Older people living alone, and their families, want a companion in the home that talks, listens, recognises faces, makes video calls, projects pictures and checks rooms on request. It needs no arms. A specialist maker will sell this home social assistant robot through dealers, who demonstrate it, unpack it and do simple repairs with hand tools.

It shares narrow rooms with furniture, carpets, dust and pet hair. It must move off in any direction without turning first, and must never fall on anyone. Its talking part should also work on a table, taken there without tools. The screen should suit someone seated.

The maker assembles and tests in-house. It buys from regional firms for moulding, casting, forging, machining, presswork, sheet metal, rubber, springs, printing, finishing and electronics.

| Subject | Target or limit |
|---|---|
| Volume | 1,000 a year |
| Cost | 1,400 euros ex works, for a 3,900 euro shop price |
| Height | 800 to 1,050 mm |
| Width | 300 mm moving, 420 mm parked |
| Mass | 9 kg at most |
| Speed | at least 0.4 m/s |
| Running | 8 h at a mean draw of 18.5 W |
| Table use | 2 h away from the base |
| Supply | 14.4 V nominal; charges from the maker's 16.8 V, 3 A dock |
| Head drives | 0.5 N m sideways, 0.8 N m nodding |
| Parked | stays up under a 10 N level push at its top |
| Power lost, or stopped by a door sill at full speed | stays upright |
| Stairs | stops before the edge from full speed |
| Standards | ISO 13482 for the robot, IEC 62133-2 for its batteries |

---

## What decides the shape

The robot is tall, light and narrow, so tipping governs. I aim for 914 mm and 8.3 kg (81.4 N), with a top speed of 0.4 m/s. The load cases are a push at the head, a dead stop at speed, loss of power, and a hand on the head.

| Choice | Sized within the brief's limits | Result |
|---|---|---|
| Four omni wheels on the floor | 300 mm base, contacts at radius 135, tipping edge 95 mm out: 81.4 × 95 / 914 = 8.5 N | Under 10 N; rollers run in pet hair |
| One driven ball | 264 mm over the bumpers | Chosen; needs legs to park |
| Three parking legs | 420 mm circle, edge 101 mm out: 9.0 N | Under 10 N |
| Six parking legs | Feet at radius 175, edge 152 mm out: 13.5 N | Chosen |
| Lead-acid battery | 216 Wh at about 35 Wh/kg: 6.2 kg | Robot would weigh 13.5 kg |
| Lithium-ion battery | 216 Wh in 0.96 kg | Chosen |

Legs would rescue the wheeled base too. The ball still wins: its rolling radius is 85 mm, and the omni rollers run inside the skirt, behind a felt wiper.

## Turning the ball

Three 60 mm omni wheels touch the ball 45° from its top. At 0.4 m/s a wheel turns at up to 0.4 × cos 45° / 0.030 = 9.4 rad/s, or 90 rpm; the gearmotors give 300.

Accelerating at 4° of lean takes 81.4 × tan 4° = 5.7 N at the floor, or 0.48 N m on the ball. At their rated 0.4 N m the wheels each push 13.3 N, which gives 1.5 × 13.3 × 0.085 × cos 45° = 1.2 N m or more, whichever way it sets off. About 7.4 kg rests on the wheels, so each presses with 73 / (3 × cos 45°) = 34 N. The motor shafts' bearings take 160 N.

The ball is two spun aluminium halves joined over an inner hoop, with at least 4 mm of nitrile rubber outside. A sprung keeper ring with three ball transfer units holds it in when the robot is lifted.

## Six legs that need no current

Each leg is a 14 mm tube with its own spring, leaning out at 25°. A clutch that opens without current lets all six go, so a power cut or a stop fires them. A pawl in each leg drops onto a fixed rack of 18 teeth at 4 mm pitch, wherever that foot lands in the last 69 mm of its 130 mm stroke.

I estimate 280 N on one pawl in a catch. On a tooth 1.8 deep and 2.5 thick that is 62 MPa of bearing pressure. Rebound may be harder, so racks and pawls are wear steel.

One drum of 26 mm radius winds in all six cords. The stowed springs push 5.76 N each: 6 × 5.76 × 0.026 = 0.90 N m. With friction and the legs' weight I allow 1.2; the winch gives 1.4.

At 0.4 m/s the robot carries ½ × 8.3 × 0.4² = 0.66 J; at 0.5 it would carry 1.04. With its centre of mass about 347 mm up, tipping it over the edge from upright takes 81.4 × 0.032 = 2.6 J. A lean and the clutch's delay use up much of that.

## An upper half that lifts off

Screws at the waist would need tools, so the upper unit turns 28° into a bayonet with a sprung latch. Its three lugs are unevenly spaced, so it enters one way only. Five spring contacts carry power and data; the power contact is dead until a sensor finds the unit locked. It has its own 32 Wh pack.

The neck sweeps forward and no core could draw out of it, so its shell is two halves. The back one is the service cover.

## Head axes

**Sideways.** 0.5 N m at the head is 0.5 × 17/25 = 0.34 N m at the servo, whose limit is set at 0.55. Two 6802 bearings, 18 mm between centres, carry the head. A 13 N push at the tilt axis loads the upper one with 13 × 46.5 / 18 = 34 N, far below what that size carries. A sector on the gear stops the turn at 48°, beyond the working 45°.

**Nodding.** The servo stalls at 1.9 N m, too much beside the open gap under the chin. A sprung servo saver is rigid to 0.3 N m, and reaches 0.8 when wound by 45°. A yoke with a bearing in its far cheek carries the axis.

## Pieces at 1,000 a year

The cost aim settles the metalwork. Twelve different aluminium sheet pieces would otherwise need press tools, so they are laser-cut, and bent or rolled where needed. It also gives six identical leg tubes, one servo type, and one outline for the three base boards.

| Pieces | Material | Process, and what it asks |
|---|---|---|
| Shells, bezel, waist band, upper base, neck cap, speaker box | PC-ABS | Injection moulded; draft, even walls |
| Bumpers, feet | TPU | Moulded; bumpers stretch off the core |
| Keeper, guides, leg caps, drum, yoke | PA6-GF30 | Moulded; close bores reamed |
| Latch, pan gear | Acetal | Moulded |
| Chest window | PC | Moulded, polished |
| Decks, spine, leg arms and stays, winch bracket, battery cradle and strap, head carrier, ball hoop | Aluminium 5052-H32 | Laser, then brake or rolls where needed; pressed-in nuts |
| Motor brackets | Aluminium 6063-T6 | Extruded, sawn; one constant section |
| Columns, posts, leg tubes | Aluminium 6061-T6 | Sawn from stock |
| Hubs, pan shaft, tilt pin | Aluminium 6061-T6 | Turned |
| Ball halves, coat | Aluminium 3003-H14, nitrile rubber | Spun; vulcanised on over a steel core |
| Racks, pawls | Wear steel, 450 HB | Laser; holes by carbide |
| Dock contacts | Brass C360 | Turned, nickel-plated |
| Springs | Spring steel | Coiled |
| Pads, gaskets, glass tape; wiper | Foam; felt | Steel-rule die |
| Circuit boards | FR4 | Etched, reflowed |

Motors, omni wheels, winch, servos, computer, display, sensors and both packs are bought. The packs come with protection boards.

## Leads

Battery and motor rail have 2.5 mm² leads. The trunk climbs through a grommet in the middle deck to the waist contacts. Five cables pass through the pan shaft's sleeve, 9 mm in the bore. The upper switch's leads have a slack loop, so the back shell can be held clear while they are unplugged.

## Building and mending it

Drives, leg deck and legs go onto the drive deck, and the stow screw locks the legs in. Boards, battery deck and top deck follow. The ball enters from below, then the keeper, skirt, body shell and waist band. The upper unit is built separately and turned on last.

Without current, a hex key through the back winds the legs in. The bezel unsnaps to open the head.

## Check against the brief

| Target | Verdict |
|---|---|
| 1,000 a year | The processes suit 20 a week; assembly and test hours are still to be worked out |
| Cost | Not shown: laser-cut sheet and shared parts serve it, but parts, tooling and labour must be priced against 1,400 euros before release |
| Height, mass | Height met: 914 mm, or about 940 mm with the head cocked. The 8.3 kg is an aim, 0.7 under the limit, until a robot is weighed |
| Width | Met: 264 mm moving, or about 280 mm front to back with the head fully turned and nodded; about 365 mm over the feet |
| Speed | Met by the drive, which needs 90 rpm of its 300; the limit of 0.4 m/s set below leaves nothing over for slipping rollers, so it must be measured on the floor |
| 8 h at 18.5 W | Met when new: 216 × 0.9 / 18.5 = 10.5 h. Aged, 216 × 0.9 × 0.8 / 18.5 = 8.4 h is too near on estimates, so an aged pack must be run down. The dock's Schottky diode drops about 0.4 V, or 0.1 V a cell, for which I take off a tenth of the charge; the 0.8 is for aged cells. A pack of 150 Wh would last 8.1 h only when new and full, and 5.8 h on the same terms |
| 2 h on a table | To be tested: 32 Wh allows 16 W, or 12.8 W with aged cells; computer, screen, cameras and projector take 10.5 W before losses, sound and head drives. Beyond 12.8 W it needs a larger pack; if a touch on the screen tips it, it needs a wider foot than 123 mm |
| Supply | Met: four cells in series, charged through a diode, whose drop costs a little charge |
| Head drives | Sideways met: 0.5 N m. Nodding not shown: the saver is rigid only to 0.3 N m, and at 0.8 it is wound by 45° and about to slip. It needs a stiffer spring and a higher slip torque, weighed against a finger under the chin |
| 10 N push | Met: 13.5 N, or 13.2 N at the top of a cocked head |
| Power loss, sill | To be tested; at 0.5 m/s, with sill, lean and clutch delay together, I estimate 0.75 J against 0.83 J, too close for a fall. So the balance board holds the top speed to 0.4 m/s, where the robot carries 0.66 J instead of 1.04 |
| Stairs | To be tested; floor sensors should see 650 mm from the axis, and stopping takes about 470 even from 0.5 m/s |
| Seated user | Met: the face, 864 mm up and leaning back 31°, squarely meets eyes 1.2 m up from 0.56 m away, or from 1.8 m when nodded down |
| Carpets | To be tested: (1.2 − 0.48) / 0.085 leaves 8.5 N at the floor for their drag |
| Standards | To be tested |

Weak spots that stay open:
- The skirt has no hatch. The ball is wiped through the mouth, and for more the skirt comes off. If trials with pet hair make that frequent, it needs a hatch.
- The pan axis leans 43°, so it mostly cocks the head; the body turns on the ball to aim the gaze. On a table 45° of pan turns the gaze only about 14°, or 26° when nodded fully down: the buyer must say whether turning the unit by hand will do, or the axis must stand steeper.

And one that bars release: the leg springs' estimated margin for endless life is barely above 1, and a broken spring can leave a leg in just as the robot tips. They need more coils, which ease the wire but slow the legs, so life and leg speed have to be worked out together and tested.

The model below still has the old leg springs and servo saver. I won't release it until they are changed.

design.py (build123d, millimetres) builds the pieces and their assembly, and ends with product, the parts list, where each made piece names the folder of its shop programs. Its other words: bodies: what moves as one, the first standing still; joins: how the copies of a body hold; joints: a tree, each at 0 in the pose drawn; after: joints that move first; holds_by: the pair that keeps a setting, or hand, or load; stops: copies that meet at the end of a range; couples: gears, screws, belts and cables; rolls: how it runs on the floor; springs: their two ends; cables: drawn only; order: each copy with the way it comes from, and how far; show: about six seconds of the product at work; comes_out: pulls right out; spins: how it spins; along: threaded on before the wire is fixed; yearly: how many are made in a year; spec: the ratings, loads, sizes and flows of such a product; turn: leaves its place by turning; drives: what moves each axis; balances: it walks, flies, swims or balances. Part 1 of 4:

FILE: design.py
"""A home robot that balances on a ball. Millimetres and degrees; the face looks toward -y."""

import functools
import math

from build123d import *


# ---------------------------------------------------------------- Skin
BALL_R = 85
BODY_WALL, SKIRT_WALL, WALL = 3, 2.8, 2.5
BODY_LINE = [(124.3, 175), (123.6, 193), (122, 212), (116, 250), (107.5, 290), (97.5, 330), (87.5, 370), (79, 410), (73, 450), (71.2, 490), (73.7, 530), (77.5, 551), (81.5, 565)]  # radius, height
SKIRT_LINE = [(75, 33.5), (83.5, 45), (92.5, 60), (102.7, 80), (111, 100), (117, 118), (121.7, 137), (123.8, 152), (124.3, 161.5)]
MOUTH_R, MOUTH_Z = 67, 30
LAP_R, LAP_Z, SKIRT_TOP, LAP_WALL, LAP_PLAY = 124.3, 161.5, 171.5, 2.4, 0.7  # the body's socket over the skirt
SHELL_SCREW_Z, SHELL_PAD_R, SHELL_FLOAT = 166.5, 120.2, 1.5  # the body shell floats in its notches, and is pushed up against the waist band before it is clamped
BUMPER_R, BUMPER_H, BUMPER_WALL = 132, 18.5, 2.5
UPPER_BUMPER_Z, LOWER_BUMPER_Z = 159, 118
WAIST_Z, UPPER_Z = 566, 585
BAND_R = (80.5, 78.5)  # below, above
# Sections of the upper shell: back y and z, front y and z, half width
TIP_Y, TIP_Z, TIP_R, TIP_LEAN = -40, 837.5, 41, 43
TIP_RUN, TIP_RISE = TIP_R * math.cos(math.radians(TIP_LEAN)), TIP_R * math.sin(math.radians(TIP_LEAN))
NECK_ROWS = [(82, 585, -82, 585, 82), (80, 630, -71, 630, 75), (72.5, 680, -53.5, 675, 63), (61.5, 730, -38.5, 715, 49), (47, 775, -27.5, 750, 38),
             (30, 812, -29.5, 776, 35), (10, 843, -40.5, 794, 36), (TIP_Y + TIP_RUN, TIP_Z + TIP_RISE, TIP_Y - TIP_RUN, TIP_Z - TIP_RISE, TIP_R)]
SEAM, SEAM_LAP = [(-2.5, 560), (2.4, 610), (8.2, 660), (13.1, 710), (12.8, 760), (2.6, 790), (-10.4, 810), (-26, 820.5), (-44, 830), (-60, 838)], 2.2  # y, z along the widest line
WINDOW_Z, WINDOW_LEAN, WINDOW_W, WINDOW_L, WINDOW_SUNK = 672.5, 21.5, 19, 76, 1.2
# Sections of the head, from its face: top y and z, bottom y and z, half width
FACE_Y, FACE_Z, FACE_LEAN = -79, 863.5, 31
FACE_A, FACE_B, FACE_POWERS, BACK_POWERS, RIM_W, BEZEL_T = 96.5, 57.5, (2.8, 5.6), (3.5, 2.9), 2.7, 3
HEAD_ROWS = [(FACE_B, -BEZEL_T, -FACE_B, -BEZEL_T, FACE_A), (55.5, -12, -56.5, -8, 95), (52.5, -22, -53, -13, 91), (48, -31.5, -43.5, -17.8, 82.5), (39.5, -39, -30, -24.3, 69.5), (24.5, -43.5, -17, -31.8, 54)]

# ---------------------------------------------------------------- Ball drive
WHEEL_WAYS, BOARD_WAYS = (270, 30, 150), (90, 210, 330)
TREAD_T, BALL_WALL, HOOP_W, SPINNING_HOLE_D = 4, 2, 16, 6
CONTACT_ANGLE, WHEEL_R, ROLLER_R, ROLLER_L, WHEEL_HALF, WHEEL_BORE = 45, 30, 6.5, 19, 9, 12
WHEEL_OUT = WHEEL_R - ROLLER_R + math.sqrt((BALL_R + ROLLER_R) ** 2 - ROLLER_R ** 2)  # ball's centre to wheel's centre
HUB_D, HUB_T, HUB_CIRCLE, HUB_SPIGOT_L, HUB_SPIGOT_D, HUB_BORE = 24, 7.5, 18, 14, 11.94, 8.02
MOTOR_FACE, MOTOR_L, MOTOR_CIRCLE, MOTOR_SHAFT_D, MOTOR_FLAT, MOTOR_PILOT_D = 23, 68, 28, 8, 3.5, 22  # the face of a 36 mm planetary gear motor, whose shaft is central
BRACKET_W, BRACKET_PLATE, BRACKET_TOP, BRACKET_WEB, BRACKET_SPAN = 44, 4, 6, 2.5, (71, 97)
BRACKET_HOLES = [(x, y) for y in (-13, 13) for x in (79, 90)]
SUPPORT_D, SUPPORT_HOLE_D, SUPPORT_L, SUPPORT_FLANGE_D, SUPPORT_STAND, SUPPORT_ANGLE = 7.5, 7.43, 4, 9, 2, 12  # a press-in ball transfer unit, and how far its ball stands off the seat
KEEPER_MOUTH = (82.3, 58.5)  # radius, height
KEEPER_Z, KEEPER_TOP, KEEPER_STUD, KEEPER_GIVE, KEEPER_SPRING_L, STUD_L = 88, 110, (93, 23), 1.7, 21.2, 35

# ---------------------------------------------------------------- Frame
DECK_T, COLUMN_D, COLUMN_L, COLUMN_R, COLUMN_WAYS, POST_L, POST_WAYS = 3, 8, 150, 56, (130, 250, 10), 73.5, (70, 190, 310)
DRIVE_DECK_Z = 250
LEG_DECK_Z = DRIVE_DECK_Z + DECK_T + POST_L
MIDDLE_DECK_Z = LEG_DECK_Z + DECK_T + POST_L
TOP_DECK_Z = MIDDLE_DECK_Z + DECK_T + COLUMN_L
DRIVE_DECK_D, LEG_DECK_D, MIDDLE_DECK_D, TOP_DECK_D = 204, 122, 146, 130
CABLE_HOLE_R, CABLE_HOLE_D, TRUNK_R, TRUNK_WAY, TRUNK_HOLE_D, WAIST_HOLE_D = 56, 14, 58, 98, 18, 10
CLOSE_M25 = 2.7
CLEAR = {2.5: 2.9, 3: 3.4, 4: 4.5}  # clearance holes
CLINCH_D = {2.5: 4.2, 3: 4.2, 4: 5.4}  # holes of self-clinching nuts and standoffs
PILOT_D = 2.3  # for a 2.9 thread-forming screw
BOARD_T, BOARD_LIFT = 1.6, 12
BOARD_X = 82
BOARD_LINE = [(-20, -45), (8, -45), (20, -22), (20, 22), (8, 45), (-20, 45)]
BOARD_HOLES = [(-15.5, -40.5), (-15.5, 40.5), (15, 0)]
PLUG_H, POWER_PLUG_H = 10, 17  # mated: signal plugs, and the VH and XT30 power plugs
POWER_PLUGS = {"battery": (-11, -30), "motors": (-13, 0.5), "switch": (2, -21), "dock": (-15.5, -19), "balance": (16, -13), "waist": (2, -37), "seated": (10.2, -29.5)}
DRIVER_PLUGS = {"supply": (-12, -30), "control": (-16, 18), "wheel 1": (10, 23), "wheel 2": (10, -23), "wheel 3": (10, -10), "winch": (10, 10), "clutch": (3, 40)}
BALANCE_PLUGS = {"supply": (0, 39), "control": (12, -17), "wheel 1": (-16, -28), "wheel 2": (-16, 14), "wheel 3": (-16, -14), "winch": (-16, 0), "waist": (-16, 28), "legs": (-10, -10), "floor": (-3, -39)}
BATTERY, BATTERY_PAD_T, CRADLE_T, CRADLE_W, PACK_PLAY = (86, 66, 80), 4, 2, 32, 0.7  # four by three 21700 cells, upright, under their protection board
CRADLE_HOLES = [(x, y) for x in (-55, 55) for y in (-8, 8)]
BAND_HOLES = [(54 * math.cos(math.radians(a)), 54 * math.sin(math.radians(a))) for a in WHEEL_WAYS]
PANEL_Z, PANEL_R, PANEL_T, SWITCH_SEAT, SWITCH_WAY, DOCK_WAYS = 148, 123.4, 2.9, 3.3, 30, (78, 102)
DOCK_HEAD_D, DOCK_HEAD_H, DOCK_L, RELIEF_D, RELIEF_W, DOCK_HOLE_D = 12, 3, 11, 3, 2, 4.2
SWITCH_D, SWITCH_L, SWITCH_HOLE_D = 16, 22, 16.5
FLOOR_EYE_WAYS = range(30, 360, 60)  # six floor sensors, which look out between the legs from under the lower bumper
FLOOR_EYE_R, FLOOR_EYE_Z, FLOOR_EYE_DIP, FLOOR_EYE_D, FLOOR_EYE_L = 115.6, 113.5, 30, 8, 14

# ---------------------------------------------------------------- Legs
# Six legs, one on each side of each wheel, lean in planes through the robot's axis. Their soles lie flush in the lower bumper's underside, and land on a circle of 350
ARM_WAYS, STAY_WAYS, LEG_LEAN = (60, 180, 300), (120, 240, 0), 25
LEG_WAYS = ARM_WAYS + STAY_WAYS
SOLE_R, SOLE_Z, SOLE_GAP, PORT_D, PORT_SPAN = 120.5, LOWER_BUMPER_Z, 0.5, 16, (8, -26)
LEG_D, LEG_WALL, LEG_START, LEG_L, LEG_SLOT_W, LEG_SLOT_L = 14, 1, 19, 205, 3, 20
LEG_TRAVEL, LEG_TOP = (SOLE_Z - SOLE_GAP) / math.cos(math.radians(LEG_LEAN)), LEG_START + LEG_L
PIN_D, PIN_HOLE_D, EYE_D, SEAT_PIN_Z, PIN_RELIEF = 2.5, 2.48, 2.6, 24, (4.5, 16.2)  # the relief clears the longest pin, 14.5, pressed 0.5 off centre
CAP_D, CAP_L, CAP_LID, CAP_HEADROOM, BUFFER_T, MAGNET, MAGNET_Z = 18.4, 25, 3, 1, 2.5, (4, 2), -19
GUIDE_START, GUIDE_END, GUIDE_EYE, GUIDE_D, GUIDE_ROWS, GUIDE_PITCH = 26, LEG_TOP - LEG_TRAVEL - CAP_L - BUFFER_T, 14, 20, (12.5, 26), 28
ARM_T, ARM_Y, ARM_FOOT_Z, ARM_SPAN, ARM_HOLES = 2.5, 11.5, 112, (57, 96), [(62, 23.5), (90, 23.5)]
RACK_T, RACK_BACK, RACK_W, RACK_SEAT_Z, TENON_W, TENON_TOP, RACK_PIN, RACK_PIN_HOLE_D = 2.5, -5.6, 6, 72.5, 4, 236.5, (1.5, 8), 1.48
RACK_SEAT_H, RACK_PILOT_W, RACK_PILOT_L, RACK_PILOT_LEAD = 1.5, 8.4, 3, 5  # the spring's seat, and the pilot under it that centres the end coils
RATCHET_TEETH, RATCHET_PITCH, RATCHET_DEPTH, RATCHET_HOOK, RATCHET_PLAY = 18, 4, 1.8, 25, 0.6
PAWL_PIVOT, PAWL_L, PAWL_SWING, PAWL_THROAT_R, PAWL_SPRING_X, PAWL_SPRING_L, PAWL_EYE = (3.8, -4), 10, 13, 0.5, 11.6, 6, (12.4, -4)
EYELET_D, EYELET_BORE, CORD_D, CORD_PITCH, CORD_SLACK = 8, 5, 0.8, 1.2, 7
WINCH_WAY, WINCH_Z, WINCH_BOX, WINCH_H, CLUTCH_D, WINCH_SHAFT_D = 300, 366, (-15, 29, 32, 24), 33, 24, 8  # the box: from x, to x, wide, high
WINCH_HOLES, WINCH_FOOT, WINCH_FOOT_HOLES = [(x, y) for x in (-11.5, 25.5) for y in (-12.5, 12.5)], (-22, 6), [(-41, -28), (-27, -28)]
DRUM_R, DRUM_RIM_R, DRUM_Z, DRUM_STOP_R, DRUM_STOP_D, DRUM_STOP_H, CORD_SCREW_R = 26, 29.5, 39, 25, 8, 6, 19
REED_D, REED_L, LEG_SENSOR_NOSE = 6, 15, ARM_T + 0.5
STOW_AT, STOW_INSERT, STOW_L, STOW_PITCH, STOW_TRAVEL, WINDING_KEY, KEY_HOLE_D = (0, 18), (5, 8), 20, 0.7, 5, 6, 8

# ---------------------------------------------------------------- Waist and upper unit
SOCKET_R, CUP_R, CUP_Z, LUG_Z, LUG_T = 68.3, 63, 567, 577, 4
LUG_WAYS, LUG_SPAN, UNLOCK_TURN, LUG_RAMP = (59, 180, 290), 26, 28, (7, 0.9)  # unevenly spaced, so that the unit goes on one way only
LUG_LEAD, RIB_PITCH = 2, 18  # the entries' chamfer; the ribs that close the socket between the entries stand closer than a lug is wide
LATCH_W, LATCH_Z, LATCH_TRAVEL, LATCH_SPRING_R = 8, 570, 4, 65.7
LATCH_PLATE, LATCH_PLATE_W, LATCH_PLATE_Z, LATCH_PLAY = (71.3, 73.8), 14, (563.5, 580), 0.25
CONTACT_HOLES, PIN_BLOCK_T, GROUND_PIN_LEAD, WAIST_SENSOR, WAIST_SENSOR_NOSE = [(-15, 0), (15, 0)], 3.5, 1, (0, -38), 10
BASE_SCREW_R, BASE_SEAT_Z, BASE_BOSS_TOP, BASE_BOSS_Z, SPINE_Z = 73, 590.5, 599, 577.5, 577
BASE_WAYS, CHEST_SCREWS = (210, 270, 330, 30, 150), [(-11, 785), (11, 785)]
SPINE_T, SPINE_Y = 2.5, -19
COVER_SCREW_Z, COVER_POST_L, COVER_POST_D = 762, 25, 7.1
TOP_SWITCH_Y, TOP_SWITCH_Z, VENT_Z, SLOT_W, SLOT_PITCH = 63, 705, 738, 2.5, 6
SPINE_HOLES = [(-33, -30), (33, -30), (-15, -42), (15, -42)]
UPPER_BATTERY, UPPER_BATTERY_Z, STRAP_T, STRAP_W, STRAP_HOLE_X, PACK_PAD_T = (68, 20, 60), 616, 1.5, 24, 43.5, 2
BOX_W, BOX_H, BOX_D, BOX_Z, GASKET_T, TWEETER_X = 100, 60, 62, 624, 1, 37
BOX_HOLES = [(x, y) for x in (-36, 36) for y in (-34.5, 34.5)]
WOOFER_HOLE_D, TWEETER_HOLE_D = 46, 16
COMPUTER_Z, COMPUTER_LIFT = 666, 8
COMPUTER_HOLES = [(x, y) for x in (-24.5, 24.5) for y in (0, 58)]  # the 85 x 56 single-board computer's pattern
TONGUE_Z, TONGUE_W, TONGUE_L, SENSOR_DIP, SENSOR_HOLES = 659, 18, 40, 15, [(0, 16), (0, 33)]
AUDIO_Y, AUDIO_LIFT, AUDIO_SIZE, AUDIO_HOLES = 26, 8, (76, 44), [(-26, -17), (26, -17), (0, 15)]
AUDIO_PLUGS = {"waist": (-32, -5), "battery": (-33.5, 10), "switch": (-9, 4), "supply": (12, -17.5), "computer": (11, 18.5), "speakers": (34.5, 3), "servos": (-11, 18.5), "torch": (33, 18)}
AIR_PLUG, MIC_PLUG = (0, 3), (0, 24)
AIR_WAY, AIR_R, AIR_Z, AIR_SIZE, AIR_HOLES = 102, 67, 595.5, (16, 30), [(0, -11), (0, 11)]

# ---------------------------------------------------------------- Pan and tilt; z along the pan axis from the neck cap's face
CAP_EDGE_T, CAP_POSTS, SHELF_Z = 1.2, [(-19.5, 6.5), (19.5, 6.5)], -35.3
PAN_BEARING, PAN_BEARING_Z = (15, 17.9, 24, 5), (-6, -24)  # 6802: bore, inner ring, outside, width
TILT_BEARING = (8, 9.6, 12, 3.5)  # MR128
SEAT_GRIP, SEAT_STOCK, SEAT_LEAD = 0.07, 0.6, 0.8  # bearing seats in mouldings: moulded small, and reamed tight
SHAFT_BORE, SHAFT_END_D, SHAFT_FLATS, SHAFT_END_Z, SHAFT_COLLAR_D, SHAFT_SEAT_D = 10, 14, 12.6, -35, 17, 15.01
FLANGE_D, FLANGE_Z, FLANGE_T, FLANGE_CIRCLE, SPIGOT_D = 26, 7, 4, 20.6, 12.5
MODULE, GEAR_TEETH, PINION_TEETH, GEAR_Z, GEAR_W, BACKLASH = 1, 25, 17, -32, 7, 0.2
PAN_STOP_R, PAN_STOP_T, PAN_STOP_ARC = 21, 3, 102  # it meets the cap's posts at 48 degrees each way
PINION_X = -8.5
PINION_Y = math.sqrt((MODULE * (GEAR_TEETH + PINION_TEETH) / 2) ** 2 - PINION_X ** 2)
SERVO, SERVO_AXIS, SERVO_HOLES = (32, 15, 26), 7.5, [(20.5, -4), (20.5, 4)]
SERVO_SHAFT_D, SERVO_SHAFT_L, SERVO_SOCKET, SERVO_PILOT_D = 6, 7.7, 3.2, 9
SPLINE_TEETH, SPLINE_D, SPLINE_ROOT_D = 25, 5.9, 5.4  # the servo makers' 25T spline
HORN_D, HORN_H, HORN_L, HORN_W, HORN_T, HORN_WEB = 15, 6.5, 21, 6, 2.5, 1.2
MIC_R, MIC_OUTER_D, MIC_INNER_D, MIC_GASKET_T = 28, 65, 33, 2
TILT_Z, BARREL_R, YOKE_HALF, YOKE_LIP, CHEEK_T = 25, 22, 18, 7.5, 4.5
CARRIER_Z, CARRIER_T, SERVO_TAB_X, PIN_TAB_X = -9.5, 1.5, -21, 22
PIN_FLANGE_D, PIN_FLANGE_T, PIN_L, PIN_CIRCLE, JOURNAL_D, PIN_COLLAR_D = 22, 2, 9, 17.5, 7.98, 9
GLASS_T, TAPE_T, GLASS_ROOM, DISPLAY = 1, 0.5, 1.1, (150, 86, 4)
GLASS_BED = -GLASS_T - TAPE_T
HEAD_HOLES = [(x, y) for x in (-82, 82) for y in (-19, 19)]
CARRIER_X, HOOK_YS, HOOK_W, HOOK_T, HOOK_BARB = 88, (-9, 9), 7, 1.1, 0.5
CAMERA_Y, TORCH_X, PROJECTOR_HOLES, BEAM_Y, BEAM_Z, BEAM_HOLE_D = 47.7, -81, [(-8, -21), (8, -21)], -49.5, -8.5, 6

# ---------------------------------------------------------------- Frames
NECK = Pos(0, TIP_Y, TIP_Z) * Rot(TIP_LEAN, 0, 0)  # z along the pan axis
HEAD = Pos(0, FACE_Y, FACE_Z) * Rot(90 - FACE_LEAN, 0, 0)  # z out of the face
WHEEL = Pos(0, 0, BALL_R) * Rot(0, CONTACT_ANGLE, 0) * Pos(0, 0, WHEEL_OUT) * Rot(0, 90, 0)  # z out along the axle, x to the ball
LEG = Pos(SOLE_R, 0, SOLE_Z) * Rot(0, -LEG_LEAN, 0) * Rot(0, 0, 180)  # z up along the leg, x toward the robot's axis
WINCH_AXIS = Pos(-DRUM_R, -DRUM_Z, WINCH_Z) * Rot(-90, 0, 0)  # z along the winch's shaft, y down: the cords leave the drum on the robot's axis
WINCH = Rot(0, 0, WINCH_WAY) * WINCH_AXIS
PIVOT = (HEAD.inverse() * NECK * Pos(0, 0, TILT_Z)).position  # the tilt axis, in the head
BAY = Rot(0, 0, COLUMN_WAYS[1] - 90)  # the main battery lies between the columns


# ---------------------------------------------------------------- Sketches and features
def polar(r, angle):
    return r * math.cos(math.radians(angle)), r * math.sin(math.radians(angle))


def turned_by(angle, points):
    """The points, turned about the origin."""
    c, s = polar(1, angle)
    return [(x * c - y * s, x * s + y * c) for x, y in points]


def each_way(ways, points):
    return [p for way in ways for p in turned_by(way, points)]


def outline(points, plane=Plane.XY, radius=0):
    """A closed polygon on the plane, with its corners rounded."""
    if sum(a[0] * b[1] - a[1] * b[0] for a, b in zip(points, [*points[1:], points[0]])) < 0:
        points = points[::-1]
    with BuildSketch(plane) as sketch:
        Polygon(*points, align=None)
        if radius:
            fillet(sketch.vertices(), radius)
    return sketch.sketch


def ring(points, way=0, arc=360, mode=Mode.ADD):
    """Revolves a section of (radius, z) about z, from the direction way through arc."""
    revolve(outline(points, Plane.XZ.rotated((0, 0, way))), Axis.Z, arc, mode=mode)


def pins(places, d, start, end, draft=0, plane=Plane.XY, mode=Mode.ADD):
    """Round bosses along the plane's z: d across at start, and narrower by the draft toward end."""
    tip = d / 2 - abs(end - start) * math.tan(math.radians(draft))
    for x, y in places:
        foot = Plane(plane.from_local_coords((x, y, start)), plane.x_dir, plane.z_dir * math.copysign(1, end - start))
        add(Solid.make_cone(d / 2, tip, abs(end - start), foot) if draft else Solid.make_cylinder(d / 2, abs(end - start), foot), mode=mode)


def holes(places, d, start, end, draft=0, plane=Plane.XY):
    pins(places, d, start, end, draft, plane, Mode.SUBTRACT)


def pad(centre, size, start, end, draft=0, radius=0, plane=Plane.XY, mode=Mode.ADD):
    """A rectangular pad or pocket along the plane's z, narrower by the draft toward end."""
    faces = []
    for z, less in ((start, 0), (end, abs(end - start) * math.tan(math.radians(draft)))):
        with BuildSketch(plane.offset(z)) as sketch:
            with Locations(centre):
                if radius:
                    RectangleRounded(size[0] - 2 * less, size[1] - 2 * less, radius - less)
                else:
                    Rectangle(size[0] - 2 * less, size[1] - 2 * less)
        faces.append(sketch.sketch)
    if draft:
        loft(faces, ruled=True, mode=mode)
    else:
        extrude(faces[0], end - start, mode=mode)


def double_d(d, flats, start, end, plane=Plane.XY, mode=Mode.ADD):
    """A round shaft or socket with two flats."""
    with BuildSketch(plane.offset(start)) as sketch:
        Circle(d / 2)
        Rectangle(flats, 2 * d, mode=Mode.INTERSECT)
    extrude(sketch.sketch, end - start, mode=mode)


def spline(start, end, play=0.0, mode=Mode.ADD):
    """The servo's splined shaft, or a socket for it."""
    teeth = [polar((d + play) / 2, 360 * (k + half) / SPLINE_TEETH) for k in range(SPLINE_TEETH) for d, half in ((SPLINE_D, 0), (SPLINE_ROOT_D, 0.5))]
    extrude(outline(teeth, Plane.XY.offset(start)), end - start, mode=mode)


def radial(way, r, z, rise=0):
    """A plane whose z points outward from the robot's axis."""
    return Plane(Rot(0, 0, way) * Pos(r, 0, z) * Rot(0, 90 - rise, 0) * Rot(0, 0, 90))


def bend_axis(panel, a, b, angle, t):
    """The axis of a bend of radius t along the panel's edge a to b: metal on its left, positive toward the panel's z."""
    start, end = panel.from_local_coords(a), panel.from_local_coords(b)
    return Axis(start + panel.z_dir * (2 * t if angle > 0 else -t), (start - end) * math.copysign(1, angle))


def flange_plane(panel, a, b, angle, t):
    """The plane of the flange beyond that bend: origin in the middle of the bend's end, y away from it."""
    hinge, start, end = bend_axis(panel, a, b, angle, t), panel.from_local_coords(a), panel.from_local_coords(b)
    turn = Axis((0, 0, 0), hinge.direction)
    return Plane(hinge.position + ((start + end) / 2 - hinge.position).rotate(turn, abs(angle)), start - end, panel.z_dir.rotate(turn, abs(angle)))


def fold(panel, a, b, angle, t):
    """Adds that bend, and gives the flange's plane."""
    start, end = panel.from_local_coords(a), panel.from_local_coords(b)
    revolve(Face(Wire.make_polygon([start, end, end + panel.z_dir * t, start + panel.z_dir * t])), bend_axis(panel, a, b, angle, t), abs(angle))
    return flange_plane(panel, a, b, angle, t)


def flange(plane, width, length, t, corner=3):
    """A plain flange on a bend, with its free corners rounded."""
    with BuildSketch(plane) as sketch:
        Rectangle(width, length, align=(Align.CENTER, Align.MIN))
        if corner:
            fillet(sketch.vertices().group_by(Axis.Y)[-1], corner)
    extrude(sketch.sketch, t)


def fair(rows, u):
    """The natural cubic spline through the rows, at u from 0 to len(rows) - 1."""
    n, k = len(rows), min(max(int(u), 0), len(rows) - 2)
    t, values = u - k, []
    for column in zip(*rows):
        bend = [0.0] * n
        for _ in range(30):
            for i in range(1, n - 1):
                bend[i] = (6 * (column[i - 1] - 2 * column[i] + column[i + 1]) - bend[i - 1] - bend[i + 1]) / 4
        values.append((1 - t) * column[k] + t * column[k + 1] + (((1 - t) ** 3 - (1 - t)) * bend[k] + (t ** 3 - t) * bend[k + 1]) / 6)
    return values


def inside_of(line, wall):
    """The rising line of (radius, z), moved inward by the wall."""
    curve, points = Edge.make_spline([Vector(p) for p in line]), []
    for k in range(17):
        at, way = curve @ (k / 16), curve % (k / 16)
        points.append((at.X - wall * way.Y, at.Y + wall * way.X))
    return points


def oval(a, b, powers=(2, 2), count=48):
    """A superellipse, as one smooth wire."""
    points = []
    for k in range(count):
        (c, s), r = polar(1, 360 * k / count - 90), 1.0
        for _ in range(30):
            r /= (abs(r * c) ** powers[0] + abs(r * s) ** powers[1]) ** (1 / max(powers))
        points.append(Vector(a * r * c, b * r * s))
    return Wire([Edge.make_spline(points, periodic=True, parameters=list(range(count + 1)))])


def skin(rows, stations, wall=0.0, powers=((2, 2), (2, 2))):
    """A loft through ovals that span from each row's first point to its second; with wall, the room inside it."""
    sections = []
    for u in stations:
        row, ahead = fair(rows, u), fair(rows, u + 0.01)
        ends, runs = [Vector(0, *row[k:k + 2]) for k in (0, 2)], [Vector(0, *ahead[k:k + 2]) - Vector(0, *row[k:k + 2]) for k in (0, 2)]
        way = math.copysign(1, (runs[0] + runs[1]).cross(ends[0] - ends[1]).X)
        ends = [p + Vector(side * way, 0, 0).cross(run.normalized()) * wall for p, run, side in zip(ends, runs, (-1, 1))]
        across, climb = ends[0] - ends[1], (runs[0] + runs[1]).length / 2
        half = row[4] - wall * climb / math.hypot(climb, ahead[4] - row[4])
        power = [p + (q - p) * max(u, 0) / (len(rows) - 1) for p, q in zip(*powers)]
        place = Plane((ends[0] + ends[1]) / 2, (1, 0, 0), Vector(1, 0, 0).cross(across))
        sections.append(place * oval(half, across.length / 2, power, 24 if power == [2, 2] else 48))
    return Solid.make_loft(sections)


@functools.cache
def neck_body(wall=0.0):
    """The upper shell's outer body, or the room in it, which runs out at both ends."""
    first, last = -0.1 - wall / 25, len(NECK_ROWS) - 1 + wall / 25
    return skin(NECK_ROWS, [first + (last - first) * k / 21 for k in range(22)], wall)


@functools.cache
def head_body(wall=0.0):
    first, last = -0.15 - wall / 25, len(HEAD_ROWS) - 1
    return skin(HEAD_ROWS, [first + (last - first) * k / 12 for k in range(13)], wall, (FACE_POWERS, BACK_POWERS))


def face_line(less, z):
    """The outline of the face, smaller by less all round."""
    return Face(Pos(0, 0, z) * oval(FACE_A - less, FACE_B - less, FACE_POWERS))


def gear_sketch(teeth, z):
    """Involute teeth of 20 degrees, one of them on the line of centres."""
    first = math.degrees(math.atan2(PINION_Y, PINION_X))
    pitch = MODULE * teeth / 2
    base, tip, root = pitch * math.cos(math.radians(20)), pitch + MODULE, pitch - 1.25 * MODULE

    def half(r):
        involute = [math.tan(a) - a for a in (math.radians(20), math.acos(min(base / r, 1)))]
        return math.degrees((math.pi * MODULE - BACKLASH) / 4 / pitch + involute[0] - involute[1])

    radii = [base + (tip - base) * (k / 4) ** 1.5 for k in range(5)]
    with BuildSketch(Plane.XY.offset(z)) as sketch:
        with BuildLine():
            for way in (first + 360 * k / teeth for k in range(teeth)):
                for side in (-1, 1):
                    Line(polar(root, way + side * half(base)), polar(base, way + side * half(base)))
                    Spline(*[polar(r, way + side * half(r)) for r in radii])
                RadiusArc(polar(tip, way + half(tip)), polar(tip, way - half(tip)), tip)
                RadiusArc(polar(root, way + 360 / teeth - half(base)), polar(root, way + half(base)), root)
        make_face()
    return sketch.sketch


# ---------------------------------------------------------------- Lower shells
def shell_notches():
    """Open below, for the screws under the upper bumper"""
    r, top = CLEAR[4] / 2, SHELL_SCREW_Z + SHELL_FLOAT
    with BuildPart() as notches:
        for way in ARM_WAYS:
            with BuildSketch(Plane.YZ.rotated((0, 0, way)).offset(LAP_R - 1)):
                with BuildLine():
                    Polyline((-r, top), (-r - 0.1, LAP_Z - 1), (r + 0.1, LAP_Z - 1), (r, top))
                    ThreePointArc((r, top), (0, top + r), (-r, top))
                make_face()
            extrude(amount=LAP_WALL + 2, dir=(*polar(1, way), 0))
    return notches.part


def body_moulding():
    inner = inside_of(BODY_LINE, BODY_WALL)
    top, shoulder = (BODY_LINE[-1][0] - 0.7, WAIST_Z), SKIRT_TOP + SHELL_FLOAT
    with BuildPart() as shell:
        with BuildSketch(Plane.XZ):
            with BuildLine():
                Spline(*BODY_LINE)
                RadiusArc(BODY_LINE[-1], top, -1)
                Polyline(top, (inner[-1][0], WAIST_Z), inner[-1])
                Spline(*inner)
                Polyline(inner[0], (inner[0][0] + 0.1, shoulder), (LAP_R + 0.1, shoulder), (LAP_R + 0.25, LAP_Z),
                         (LAP_R + LAP_WALL, LAP_Z), (LAP_R + LAP_WALL, BODY_LINE[0][1] - 0.3), BODY_LINE[0])
            make_face()
        revolve(axis=Axis.Z)
        add(shell_notches(), mode=Mode.SUBTRACT)
    return shell.part


KEY_HOLES, KEY_HOLE_SPAN = [(0, 0), STOW_AT], (135, 115)


def make_body_shell():
    with BuildPart() as shell:
        add(body_moulding())
        holes(KEY_HOLES, KEY_HOLE_D, *KEY_HOLE_SPAN, plane=Plane(WINCH))  # at the back, for the hex keys that wind the legs in and lock them
    return shell.part


def skirt_moulding():
    inner = inside_of(SKIRT_LINE, SKIRT_WALL)
    knee, rib_z = (MOUTH_R + 3, MOUTH_Z), LOWER_BUMPER_Z + BUMPER_H - BUMPER_WALL
    with BuildPart() as pads:  # the body bears on these alone, so that either moulding may be large or small
        centres = each_way(ARM_WAYS, [(LAP_R - 45, 0)])
        pins(centres, 89.9, LAP_Z - 1, SKIRT_TOP - 1.5)
        pins(centres, 89.9, SKIRT_TOP - 1.5, SKIRT_TOP - 0.2, 35)
        holes([(0, 0)], 2 * LAP_R - 3, LAP_Z - 1, SKIRT_TOP)
    with BuildPart() as skirt:
        with BuildSketch(Plane.XZ):
            with BuildLine():
                Spline(*SKIRT_LINE)
                Polyline(SKIRT_LINE[-1], (LAP_R - LAP_PLAY, LAP_Z + 0.3), (LAP_R - LAP_PLAY, SKIRT_TOP), (inner[-1][0] + 0.2, SKIRT_TOP), inner[-1])
                Spline(*inner)
                Polyline(inner[0], (MOUTH_R + 2.2, MOUTH_Z + 2.3), (MOUTH_R, MOUTH_Z + 0.8), (MOUTH_R, MOUTH_Z), knee)
                RadiusArc(knee, SKIRT_LINE[0], -8)
            make_face()
        revolve(axis=Axis.Z)
        add(pads.part)
        ring([(119.5, rib_z - 3), (125.5, rib_z - 2.2), (125.5, rib_z - 0.5), (119.5, rib_z + 0.3)])  # rib for the lower bumper
        for way in ARM_WAYS:
            seat = outline([(SHELL_PAD_R - 0.3, 139), (120.8, 139), (122.8, 158), (122.8, SKIRT_TOP), (SHELL_PAD_R, SKIRT_TOP), (SHELL_PAD_R, 158)], Plane.XZ.rotated((0, 0, way)))
            extrude(seat, 10, both=True)  # flat seats for the arms
    return skirt.part


def make_skirt():
    with BuildPart() as skirt:
        add(skirt_moulding())
        for way in ARM_WAYS:
            holes([(0, 0)], CLEAR[4], -6, 1, plane=radial(way, LAP_R, SHELL_SCREW_Z))
        for way in LEG_WAYS:
            holes([(0, 0)], PORT_D, *PORT_SPAN, plane=Plane(leg_port(way)))  # leg ports, behind the lower bumper
        for way in FLOOR_EYE_WAYS:
            holes([(0, 0)], FLOOR_EYE_D + 0.1, -6, 2, plane=Plane(floor_eye(way)))  # floor sensors, under the lower bumper
        holes([(0, 0)], SWITCH_HOLE_D, -6, 2, plane=Plane(on_panel(SWITCH_WAY)))  # main switch
        for way in DOCK_WAYS:
            holes([(0, 0)], DOCK_HOLE_D, -6, 2, plane=Plane(on_panel(way)))  # dock contacts
    return skirt.part


def on_panel(way):
    """A place on the skirt's back, between the bumpers."""
    return radial(way, PANEL_R, PANEL_Z, -6).location


def leg_port(way):
    """A leg's way through the skirt; the leg runs out along z."""
    return Rot(0, 0, way) * LEG * Rot(0, 180, 0)


def floor_eye(way):
    """A floor sensor's place in the skirt; it looks along z."""
    return radial(way, FLOOR_EYE_R, FLOOR_EYE_Z, -FLOOR_EYE_DIP).location


def bumper(top_r, bottom_r):
    """A channel whose lips reach in to the shell."""
    back = BUMPER_R - BUMPER_WALL
    with BuildPart() as band:
        ring([(bottom_r, 0), (BUMPER_R, 0), (BUMPER_R, BUMPER_H), (top_r, BUMPER_H), (top_r, BUMPER_H - BUMPER_WALL),
              (back, BUMPER_H - BUMPER_WALL), (back, BUMPER_WALL), (bottom_r, BUMPER_WALL)])
        fillet([e for e in band.edges().filter_by(GeomType.CIRCLE) if e.radius > back + 1], 0.8)
    return band.part


def make_upper_bumper():
    return bumper(LAP_R, LAP_R)


def make_lower_bumper():
    with BuildPart() as band:
        add(bumper(121.6, 117.8))
        holes(each_way(LEG_WAYS, [(SOLE_R, 0)]), PORT_D + 1, 0, BUMPER_WALL)  # notches in the lower lip, which the feet close
    return band.part


def band_windows():
    """The windows under the bayonet's lugs, and the latch's slot"""
    under = TOP_DECK_Z + DECK_T - 1
    with BuildPart() as windows:
        for way in LUG_WAYS:
            ring([(CUP_R - 0.4, under), (SOCKET_R + 0.7, under), (SOCKET_R + 0.4, LUG_Z), (CUP_R - 0.1, LUG_Z)], way - 3, 3)
            ring([(CUP_R - 0.4, under), (SOCKET_R + 0.7, under), (SOCKET_R + 0.35, LUG_Z + LUG_T), (CUP_R - 0.05, LUG_Z + LUG_T)], way, LUG_SPAN)
        pad((0, 73), (LATCH_W + 0.8, 20), under, LATCH_Z + 4, 0.6)
        ring([(CUP_R - 0.4, under), (SOCKET_R + 0.7, under), (SOCKET_R + 0.35, LUG_Z), (CUP_R - 0.05, LUG_Z)], LUG_WAYS[0] + LUG_SPAN, 2)
        pad((0, sum(LATCH_PLATE) / 2), (LATCH_PLATE_W + LATCH_PLAY + 0.1, LATCH_PLATE[1] - LATCH_PLATE[0] + LATCH_PLAY + 0.4), under, LATCH_PLATE_Z[1] + 0.5, 0.5)  # the way of the latch's plate
    return windows.part


def make_waist_band():
    floor, lug_z, inner, outer = TOP_DECK_Z + DECK_T, LUG_Z + LUG_T, CUP_R + 0.6, SOCKET_R + 1
    with BuildPart() as ribs:  # they centre the body shell, and a pair of rails guides the latch over its whole height
        for way in range(0, 360, 60):
            pad((75, 0), (10, 1.7), UPPER_Z - 1, WAIST_Z - 3.5, 0.7, plane=Plane.XY.rotated((0, 0, way)))
        for side in (-1, 1):
            pad((side * LATCH_PLATE_W / 2, 72.9), (4, 6), UPPER_Z - 1, floor, 0.6)
        ring([(76.8, WAIST_Z - 3.5), (82, WAIST_Z - 3.5), (82, UPPER_Z), (77.2, UPPER_Z), (78.6, WAIST_Z), (78.1, WAIST_Z)], mode=Mode.SUBTRACT)
    with BuildPart() as lugs:  # bayonet lugs, the stops at both ends of the turn, the entries' lead-ins, and the ribs between the entries
        for way, following in zip(LUG_WAYS, (*LUG_WAYS[1:], LUG_WAYS[0] + 360)):
            entry_end = way + LUG_SPAN + UNLOCK_TURN
            ring([(inner, lug_z), (outer, lug_z), (outer, UPPER_Z), (inner + 0.2, UPPER_Z)], way - 3, LUG_SPAN + 3)
            ring([(inner + 0.1, LUG_Z), (outer, LUG_Z), (outer, lug_z), (inner, lug_z)], way - 3, 3)
            pad((CUP_R + 3.5, 1.45), (6, 3.2), floor + 1, UPPER_Z, 0.6, plane=Plane.XY.rotated((0, 0, entry_end)))
            gaps = math.ceil((following - 3 - entry_end) / RIB_PITCH)
            for k in range(1, gaps):
                pad((CUP_R + 3.5, 0), (6, 1.9), floor + 1, UPPER_Z, 0.6, plane=Plane.XY.rotated((0, 0, entry_end + (following - 3 - entry_end) * k / gaps)))
            for edge in (way + LUG_SPAN, entry_end):
                funnel = [(-LUG_LEAD, UPPER_Z), (0, UPPER_Z - LUG_LEAD), (LUG_LEAD, UPPER_Z)]
                extrude(outline(funnel, Plane.YZ.rotated((0, 0, edge)).offset(CUP_R)), 8, mode=Mode.SUBTRACT)
    with BuildPart() as band:
        ring([(44, floor), (SOCKET_R + 2.4, floor), (SOCKET_R + 2.8, UPPER_Z - WALL), (BAND_R[1] - 2.2, UPPER_Z - WALL), (BAND_R[0] - WALL, WAIST_Z),
              (BAND_R[0], WAIST_Z), (BAND_R[1], UPPER_Z), (SOCKET_R + 0.4, UPPER_Z), (SOCKET_R, floor + WALL), (44, floor + WALL)])
        add(lugs.part)
        add(ribs.part)
        add(band_windows(), mode=Mode.SUBTRACT)
        holes(BAND_HOLES, CLEAR[3], floor, floor + WALL)
        holes(COLUMNS, 8.5, floor, floor + WALL)
    return band.part


# ---------------------------------------------------------------- Upper shells
BASE_SCREWS = each_way(BASE_WAYS, [(BASE_SCREW_R, 0)])
BACKWARD = Plane(Rot(-90, 0, 0))  # z toward the back, y down


def behind_seam(lap=0.0):
    """All the room behind the upper shell's seam, or behind the end of its lap."""
    line = [(y - lap, z) for y, z in SEAM]
    with BuildPart() as room:
        with BuildSketch(Plane.YZ):
            with BuildLine():
                Spline(*line)
                Polyline(line[-1], (line[-1][0], 900), (120, 900), (120, line[0][1]), line[0])
            make_face()
        extrude(amount=120, both=True)
    return room.part


def upper_wall():
    """No core draws out of the swan neck, so it is two halves that meet in a flush lap, and the back one is the service cover"""
    with BuildPart() as bosses:
        pins(BASE_SCREWS, 6.2, BASE_SEAT_Z, BASE_BOSS_TOP, -0.6)
        for way in BASE_WAYS:
            pad((BASE_SCREW_R + 6, 0), (8, 1.2), BASE_SEAT_Z + 1, BASE_BOSS_TOP, -0.6, plane=Plane.XY.rotated((0, 0, way)))
        holes(BASE_SCREWS, PILOT_D + 0.1, BASE_SEAT_Z, BASE_BOSS_TOP, 0.6)
        pins(CHEST_SCREWS, 6.2, -SPINE_Y, 45, -0.6, Plane.XZ)  # the chest's upper end is screwed to the spine
        holes(CHEST_SCREWS, PILOT_D + 0.1, -SPINE_Y, 8 - SPINE_Y, 0.6, Plane.XZ)
    with BuildPart() as wall:
        add(neck_body())
        add(neck_body(WALL).cut(bosses.part), mode=Mode.SUBTRACT)
        split(bisect_by=Plane.XY.offset(UPPER_Z), keep=Keep.TOP)
        split(bisect_by=Plane(NECK).offset(-CAP_EDGE_T), keep=Keep.BOTTOM)
    return wall.part


def make_chest_shell():
    with BuildPart() as shell:
        add(upper_wall())
        add(behind_seam(), mode=Mode.SUBTRACT)
        add(neck_body(WALL / 2) & behind_seam(SEAM_LAP + 0.2), mode=Mode.SUBTRACT)
        with BuildSketch(Plane.XZ.offset(20)):
            with Locations((0, WINDOW_Z)):
                SlotOverall(WINDOW_L * math.cos(math.radians(WINDOW_LEAN)), WINDOW_W, rotation=90)
        extrude(amount=70, mode=Mode.SUBTRACT)
    return shell.part

def make_back_shell():
    seat = SPINE_Y + COVER_POST_L
    with BuildPart() as wells:  # for the cover screw and the upper unit's switch
        pins([(0, -COVER_SCREW_Z)], 11, seat, 80, -0.8, BACKWARD)
        pins([(0, -TOP_SWITCH_Z)], SWITCH_D + 8, TOP_SWITCH_Y - WALL, 80, -0.8, BACKWARD)
        add(neck_body(WALL / 2), mode=Mode.INTERSECT)
    with BuildPart() as shell:
        add(upper_wall())
        add(behind_seam() + (neck_body(WALL / 2 + 0.1) & behind_seam(SEAM_LAP)), mode=Mode.INTERSECT)
        with BuildSketch(Plane.XZ.offset(-40)):  # the woofer's slots, whose lower ends let the room's air in over the air sensor, each tweeter's, and the warm air's outlet
            with Locations((0, BOX_Z)), GridLocations(SLOT_PITCH, 0, 9, 1):
                SlotOverall(48, SLOT_W, rotation=90)
            with Locations([(side * SLOT_PITCH * round(TWEETER_X / SLOT_PITCH), BOX_Z) for side in (-1, 1)]), GridLocations(SLOT_PITCH, 0, 3, 1):
                SlotOverall(32, SLOT_W, rotation=90)
            with Locations((0, VENT_Z)), GridLocations(SLOT_PITCH, 0, 7, 1):
                SlotOverall(22, SLOT_W, rotation=90)
        extrude(amount=-50, mode=Mode.SUBTRACT)
        add(wells.part)
        holes([(0, -COVER_SCREW_Z)], 7.8, seat + WALL, 80, -0.8, BACKWARD)
        holes([(0, -COVER_SCREW_Z)], CLEAR[4], seat, seat + WALL, plane=BACKWARD)
        holes([(0, -TOP_SWITCH_Z)], SWITCH_D + 3.5, TOP_SWITCH_Y, 80, -0.8, BACKWARD)
        holes([(0, -TOP_SWITCH_Z)], SWITCH_HOLE_D, TOP_SWITCH_Y - WALL, TOP_SWITCH_Y, plane=BACKWARD)
    return shell.part


def make_chest_window():
    """Stands sunk in the shell's opening, on a rim that is bonded behind it."""
    tall = WINDOW_L * math.cos(math.radians(WINDOW_LEAN))
    with BuildPart() as rim:
        with BuildSketch(Plane.XZ.offset(20)):
            with Locations((0, WINDOW_Z)):
                SlotOverall(tall + 7, WINDOW_W + 7, rotation=90)
        extrude(amount=70)
        add(neck_body(WALL + 0.05), mode=Mode.INTERSECT)
    with BuildPart() as pane:
        with BuildSketch(Plane.XZ.offset(20)):
            with Locations((0, WINDOW_Z)):
                SlotOverall(tall - 0.3, WINDOW_W - 0.3, rotation=90)
        extrude(amount=70)
        add(neck_body(WINDOW_SUNK), mode=Mode.INTERSECT)
        add(rim.part)
        add(neck_body(WALL + 1.4), mode=Mode.SUBTRACT)
    return pane.part


def mouth_line(z, less):
    """The inside of the neck's mouth, z along the pan axis."""
    box = (NECK.inverse() * neck_body(WALL)).intersect(Face.make_rect(120, 120, Plane.XY.offset(z))).faces()[0].bounding_box()
    with BuildSketch(Plane.XY.offset(z)) as sketch:
        with Locations((0, box.center().Y)):
            Ellipse(box.size.X / 2 - less, box.size.Y / 2 - less)
    return sketch.sketch


def neck_cap_moulding():
    _, _, seat, wide = PAN_BEARING
    front, rear = PAN_BEARING_Z
    with BuildPart() as cap:
        loft([mouth_line(-CAP_EDGE_T, 0.2), mouth_line(-5, 0.4)], ruled=True)  # plug in the neck
        loft([mouth_line(-WALL, 2), mouth_line(-5.2, 1.8)], ruled=True, mode=Mode.SUBTRACT)
        ring([(0, 0), (TIP_R - 1, 0), (TIP_R - 0.4, -0.6), (TIP_R - 0.4, -CAP_EDGE_T), (0, -CAP_EDGE_T)])
        pins([(0, 0)], seat + 4.8, -WALL, rear, 0.6)  # bearing housing, posts and microphone ports
        pins(CAP_POSTS, 6.6, -WALL, SHELF_Z, 0.5)
        for x, y in CAP_POSTS:
            pad((0, 0), (5, 1.8), -WALL, rear, 0.6, plane=Plane.XY.rotated((0, 0, math.degrees(math.atan2(y, x)))).shift_origin((x * 0.77, y * 0.77, 0)))
        holes(CAP_POSTS, PILOT_D + 0.1, SHELF_Z, SHELF_Z + 8.5, 0.5)
        holes([(0, 0)], seat - SEAT_STOCK, 0, front, 0.6)
        holes([(0, 0)], seat - SEAT_STOCK, rear, rear + wide, 0.6)
        holes([(0, 0)], 22.4, front, rear + wide, 0.9)
        holes([polar(MIC_R, 60 * k) for k in range(6)], 1.1, 0, -WALL)
    return cap.part


def bearing_seat(d, mouth, floor, plane=Plane.XY):
    """A reamed seat with its lead-in"""
    holes([(0, 0)], d - SEAT_GRIP, mouth, floor, plane=plane)
    holes([(0, 0)], d + SEAT_LEAD, mouth, mouth + math.copysign(1, floor - mouth), 45, plane)


def make_neck_cap():
    (_, _, seat, wide), (front, rear) = PAN_BEARING, PAN_BEARING_Z
    with BuildPart() as cap:
        add(neck_cap_moulding())
        bearing_seat(seat, 0, front)
        bearing_seat(seat, rear, rear + wide)
    return cap.part


def head_moulding():
    with BuildPart() as bosses:
        pins(HEAD_HOLES, 6.2, CARRIER_Z, -45, -0.6)
        holes(HEAD_HOLES, PILOT_D + 0.1, CARRIER_Z, -45, 0.6)
    with BuildPart() as shell:
        add(head_body())
        add(head_body(WALL).cut(bosses.part), mode=Mode.SUBTRACT)
        split(bisect_by=Plane.XY.offset(-BEZEL_T), keep=Keep.BOTTOM)
        holes([(PIVOT.Y, PIVOT.Z)], 2 * BARREL_R + 1.2, -YOKE_HALF - 0.6, YOKE_HALF + 0.6, plane=Plane.YZ)  # way for the yoke
    return shell.part


def make_head_shell():
    with BuildPart() as shell:
        add(head_moulding())
        holes([(0, BEAM_Z)], BEAM_HOLE_D, -BEAM_Y, FACE_B + 1, plane=Plane.XZ)  # the projector's port, under the chin
    return shell.part


def hook_windows():
    """The room over the bezel's barbs, which opens under the glass tape"""
    with BuildPart() as windows:
        for side in (-1, 1):
            for y in HOOK_YS:
                pad((side * (CARRIER_X - 1), y), (2.6, HOOK_W + 0.4), 0, CARRIER_Z - HOOK_BARB, 0.6)
    return windows.part


def make_bezel():
    """It snaps over the carrier's ends, and comes off with glass and display to open the head."""
    arm, tip = CARRIER_X + 0.15, CARRIER_X - HOOK_BARB
    hook = [(arm + 0.1, -BEZEL_T), (arm + HOOK_T + 0.1, -BEZEL_T), (arm + HOOK_T, CARRIER_Z - 2.4), (arm + 0.3, CARRIER_Z - 2.4), (tip, CARRIER_Z - HOOK_BARB - 0.3), (tip, CARRIER_Z - HOOK_BARB), (arm, CARRIER_Z + 0.15)]
    with BuildPart() as bezel:
        loft([face_line(0, -BEZEL_T), face_line(0.05, -0.6)], ruled=True)
        loft([face_line(0.05, -0.6), face_line(0.6, 0)], ruled=True)
        extrude(face_line(RIM_W, GLASS_BED), BEZEL_T, mode=Mode.SUBTRACT)
        extrude(face_line(WALL + 0.7, -BEZEL_T), -1.5)  # lip in the shell, hooks and sight holes
        extrude(face_line(WALL + 1.9, -BEZEL_T), -1.5, mode=Mode.SUBTRACT)
        add(hook_windows(), mode=Mode.SUBTRACT)
        for side in (-1, 1):
            for y in HOOK_YS:
                extrude(outline([(side * x, z) for x, z in hook], Plane.XZ.offset(-y)), HOOK_W / 2, both=True)
        pad((0, 0), (DISPLAY[0] + 0.6, DISPLAY[1] + 0.6), 0, -BEZEL_T, radius=1, mode=Mode.SUBTRACT)
        holes([(0, CAMERA_Y)], 4.5, 0, -BEZEL_T)
        holes([(TORCH_X, 0)], 7.5, 0, -BEZEL_T)
    return bezel.part


def make_glass_tape():
    """Black foam, sticky on both sides: the glass's bed"""
    with BuildPart() as tape:
        with BuildSketch() as frame:
            add(face_line(RIM_W + 0.1, 0))
            with BuildSketch(mode=Mode.SUBTRACT) as window:
                Rectangle(DISPLAY[0] + 1, DISPLAY[1] + 1)
                Rectangle(4 - TORCH_X, 8, align=(Align.MAX, Align.CENTER))
                Rectangle(6, CAMERA_Y + 3, align=(Align.CENTER, Align.MIN))
                fillet(window.vertices(), 1)
        extrude(frame.sketch, TAPE_T)
    return tape.part


def make_face_glass():
    with BuildPart() as glass:
        extrude(face_line(RIM_W + GLASS_ROOM, -GLASS_T), GLASS_T)
    return glass.part


# ---------------------------------------------------------------- Ball and its drive
def ball_line(r, rim):
    """From the equator to the pole: straight over the hoop, then round."""
    knee = (math.sqrt(r ** 2 - rim ** 2), rim)
    Line((knee[0], 0), knee)
    RadiusArc(knee, (0, r), -r)
    return knee[0], 0


def make_ball_shell():
    r = BALL_R - TREAD_T
    with BuildPart() as shell:
        with BuildSketch(Plane.XZ):
            with BuildLine():
                Line(ball_line(r, HOOP_W / 2 + 0.2), ball_line(r - BALL_WALL, HOOP_W / 2))
                Line((0, r), (0, r - BALL_WALL))
            make_face()
        revolve(axis=Axis.Z)
        holes([(0, 0)], SPINNING_HOLE_D, 0, r + 1)
    return shell.part


def make_ball_tread():
    """Half of the coat. It is vulcanised onto its primed shell before the halves are bonded, while a steel core fills the shell; it plugs the spinning hole too."""
    r = BALL_R - TREAD_T
    with BuildPart() as tread:
        with BuildSketch(Plane.XZ):
            with BuildLine():
                Line(ball_line(r, HOOP_W / 2 + 0.2), (BALL_R, 0))
                RadiusArc((BALL_R, 0), (0, BALL_R), -BALL_R)
                Line((0, BALL_R), (0, r))
            make_face()
        revolve(axis=Axis.Z)
        pins([(0, 0)], SPINNING_HOLE_D, r - BALL_WALL, r)
    return tread.part


HOOP_R, HOOP_T, HOOP_ARC = math.sqrt((BALL_R - TREAD_T - BALL_WALL) ** 2 - (HOOP_W / 2) ** 2) - 0.08, 2, 359


def make_ball_hoop():
    with BuildPart() as hoop:
        ring([(HOOP_R - HOOP_T, -HOOP_W / 2), (HOOP_R, -HOOP_W / 2), (HOOP_R, HOOP_W / 2), (HOOP_R - HOOP_T, HOOP_W / 2)], 0, HOOP_ARC)
    return hoop.part


MOTOR_HOLES = [polar(MOTOR_CIRCLE / 2, 90 * k + 45) for k in range(4)]
HUB_HOLES = [polar(HUB_CIRCLE / 2, 120 * k) for k in range(3)]


def on_axle(along, out):
    """A point of the bracket's section, along the axle and away from the ball."""
    point = (WHEEL * Pos(-out, 0, along)).position
    return point.X, point.Z


def bracket_section():
    """The extruded profile and its hollow: motor plate, two webs, and the flange under the deck."""
    (near, far), under, face = BRACKET_SPAN, DRIVE_DECK_Z - BRACKET_TOP, BRACKET_PLATE - MOTOR_FACE
    rim = [on_axle(-MOTOR_FACE, -20.5), on_axle(face, -20.5), on_axle(face, 25), (far, under - 2), (far, DRIVE_DECK_Z), (near, DRIVE_DECK_Z), (near, under - 2), on_axle(-MOTOR_FACE, 20.5)]
    hollow = [on_axle(-MOTOR_FACE - 2, 24), on_axle(-MOTOR_FACE - 1, 25), (far - BRACKET_WEB, under - 1.5), (far - BRACKET_WEB - 1, under), (near + BRACKET_WEB + 1, under), (near + BRACKET_WEB, under - 1.5)]
    return rim, hollow


def make_motor_bracket():
    rim, hollow = bracket_section()
    with BuildPart() as bracket:
        extrude(outline(rim, Plane.XZ), BRACKET_W / 2, both=True)
        extrude(outline(hollow, Plane.XZ), BRACKET_W / 2, both=True, mode=Mode.SUBTRACT)
        holes([(0, 0)], MOTOR_PILOT_D, -MOTOR_FACE, BRACKET_PLATE - MOTOR_FACE, plane=Plane(WHEEL))
        holes(MOTOR_HOLES, CLEAR[3], -MOTOR_FACE, BRACKET_PLATE - MOTOR_FACE, plane=Plane(WHEEL))
        holes(BRACKET_HOLES, 4, DRIVE_DECK_Z, DRIVE_DECK_Z - BRACKET_TOP)
    return bracket.part


def hub_profile():
    spigot, rim = HUB_SPIGOT_D / 2, HUB_D / 2
    return [(spigot - 0.5, HUB_SPIGOT_L), (spigot, HUB_SPIGOT_L - 0.5), (spigot, 0), (rim - 0.5, 0), (rim, -0.5), (rim, 0.5 - HUB_T), (rim - 0.5, -HUB_T)]


def make_wheel_hub():
    with BuildPart() as hub:
        ring([(0, HUB_SPIGOT_L), *hub_profile(), (0, -HUB_T)])
        holes([(0, 0)], HUB_BORE, HUB_SPIGOT_L, -HUB_T)
        holes(HUB_HOLES, 3, 0, -HUB_T)
        holes([(0, -HUB_T / 2)], 4, 0, -HUB_D, plane=Plane.YZ)
    return hub.part


def make_omni_wheel():
    middle = WHEEL_R - ROLLER_R
    with BuildPart() as wheel:
        pins([(0, 0)], 2 * middle - 15, -WHEEL_HALF, WHEEL_HALF)
        for row, first in ((-ROLLER_R, 0), (ROLLER_R, 36)):
            with BuildSketch(Plane.XY.offset(row)) as star:
                Circle(WHEEL_R - 2)
                with PolarLocations(WHEEL_R - 3.5, 5, first):
                    Rectangle(20, ROLLER_L + 0.6, mode=Mode.SUBTRACT)
            extrude(star.sketch, WHEEL_HALF - ROLLER_R, both=True)
            for k in range(5):
                pins([(middle, row)], 3, -ROLLER_L / 2 - 1, ROLLER_L / 2 + 1, plane=Plane.XZ.rotated((0, 0, first + 72 * k)))
        holes([(0, 0)], WHEEL_BORE, -WHEEL_HALF, WHEEL_HALF)
        holes(HUB_HOLES, CLEAR[3], -WHEEL_HALF, WHEEL_HALF)
    return wheel.part


def make_omni_roller():
    half = ROLLER_L / 2
    end = math.sqrt(WHEEL_R ** 2 - half ** 2) - WHEEL_R + ROLLER_R
    with BuildPart() as roller:
        with BuildSketch(Plane.XZ):
            with BuildLine():
                Polyline((end, half), (1.53, half), (1.53, -half), (end, -half))
                ThreePointArc((end, -half), (ROLLER_R, 0), (end, half))
            make_face()
        revolve(axis=Axis.Z)
    return roller.part


def make_wheel_motor():
    pilot = MOTOR_PILOT_D / 2 - 0.03
    with BuildPart() as motor:
        ring([(0, -MOTOR_L), (15, -MOTOR_L), (16, 1 - MOTOR_L), (16, -58), (17, -58), (17, -27), (18, -27), (18, 0), (pilot, 0), (pilot, 1.6), (pilot - 0.4, 2), (0, 2)])
        holes([(0, 0)], MOTOR_SHAFT_D + 0.06, 2, -12)
        holes(MOTOR_HOLES, 3, 0, -6)
    return motor.part


def make_wheel_motor_shaft():
    with BuildPart() as shaft:
        ring([(0, -12), (MOTOR_SHAFT_D / 2, -12), (MOTOR_SHAFT_D / 2, 19.5), (MOTOR_SHAFT_D / 2 - 0.5, 20), (0, 20)])
        pad((-MOTOR_FLAT - 2, 0), (4, 8), 6, 20, mode=Mode.SUBTRACT)
    return shaft.part


SUPPORT = Pos(0, 0, BALL_R) * Rot(0, 90 + SUPPORT_ANGLE, 0) * Pos(0, 0, BALL_R + SUPPORT_STAND)  # a ball transfer unit's seat; z away from the ball
KEEPER_STUDS = each_way(ARM_WAYS, [KEEPER_STUD])


def keeper_moulding():
    top, (mouth, low) = KEEPER_Z + WALL, KEEPER_MOUTH
    seat = [(p.X, p.Z) for p in ((SUPPORT * Pos(along, 0, 0)).position for along in (10, -5.5))]
    with BuildPart() as keeper:
        ring([(0, low), (mouth + 2.6, low), (88.6, 70), (89.2, KEEPER_Z), (96, KEEPER_Z), (96, top), (0, top)])
        ring([(0, low), (mouth, low), (85.6, 70), (86.8, top), (0, top)], mode=Mode.SUBTRACT)
        for way in BOARD_WAYS:  # flat seats for the units' flanges
            extrude(outline([*seat, (86.7, top), (80, top), (80, seat[0][1])], Plane.XZ.rotated((0, 0, way))), SUPPORT_FLANGE_D / 2 + 1, both=True, mode=Mode.SUBTRACT)
        pins(KEEPER_STUDS, 12, KEEPER_Z, KEEPER_TOP, 1)
        holes(KEEPER_STUDS, 7.8, KEEPER_Z, KEEPER_TOP - WALL, 1)
        holes(KEEPER_STUDS, 4.5, KEEPER_TOP - WALL, KEEPER_TOP)
    return keeper.part


def make_keeper_ring():
    with BuildPart() as keeper:
        add(keeper_moulding())
        for way in BOARD_WAYS:
            holes([(0, 0)], SUPPORT_HOLE_D, -1, SUPPORT_L + 1, plane=Plane(Rot(0, 0, way) * SUPPORT))
    return keeper.part


def make_support_ball():
    """A ball transfer unit: its 4 mm ball is captive, and runs on small balls in the case."""
    r, rim = SUPPORT_D / 2, SUPPORT_FLANGE_D / 2
    with BuildPart() as transfer:
        ring([(0, SUPPORT_L), (r - 0.4, SUPPORT_L), (r, SUPPORT_L - 0.4), (r, 0), (rim, 0), (rim, -1), (0, -1)])
        with Locations((0, 0, 2 - SUPPORT_STAND)):
            Sphere(2)
    return transfer.part


def make_wiper():
    with BuildPart() as felt:
        ring([(BALL_R - 0.2, 0), (94, 0), (94, 2), (BALL_R - 0.2, 2)])
        holes(KEEPER_STUDS, 12.6, 0, 2)
    return felt.part
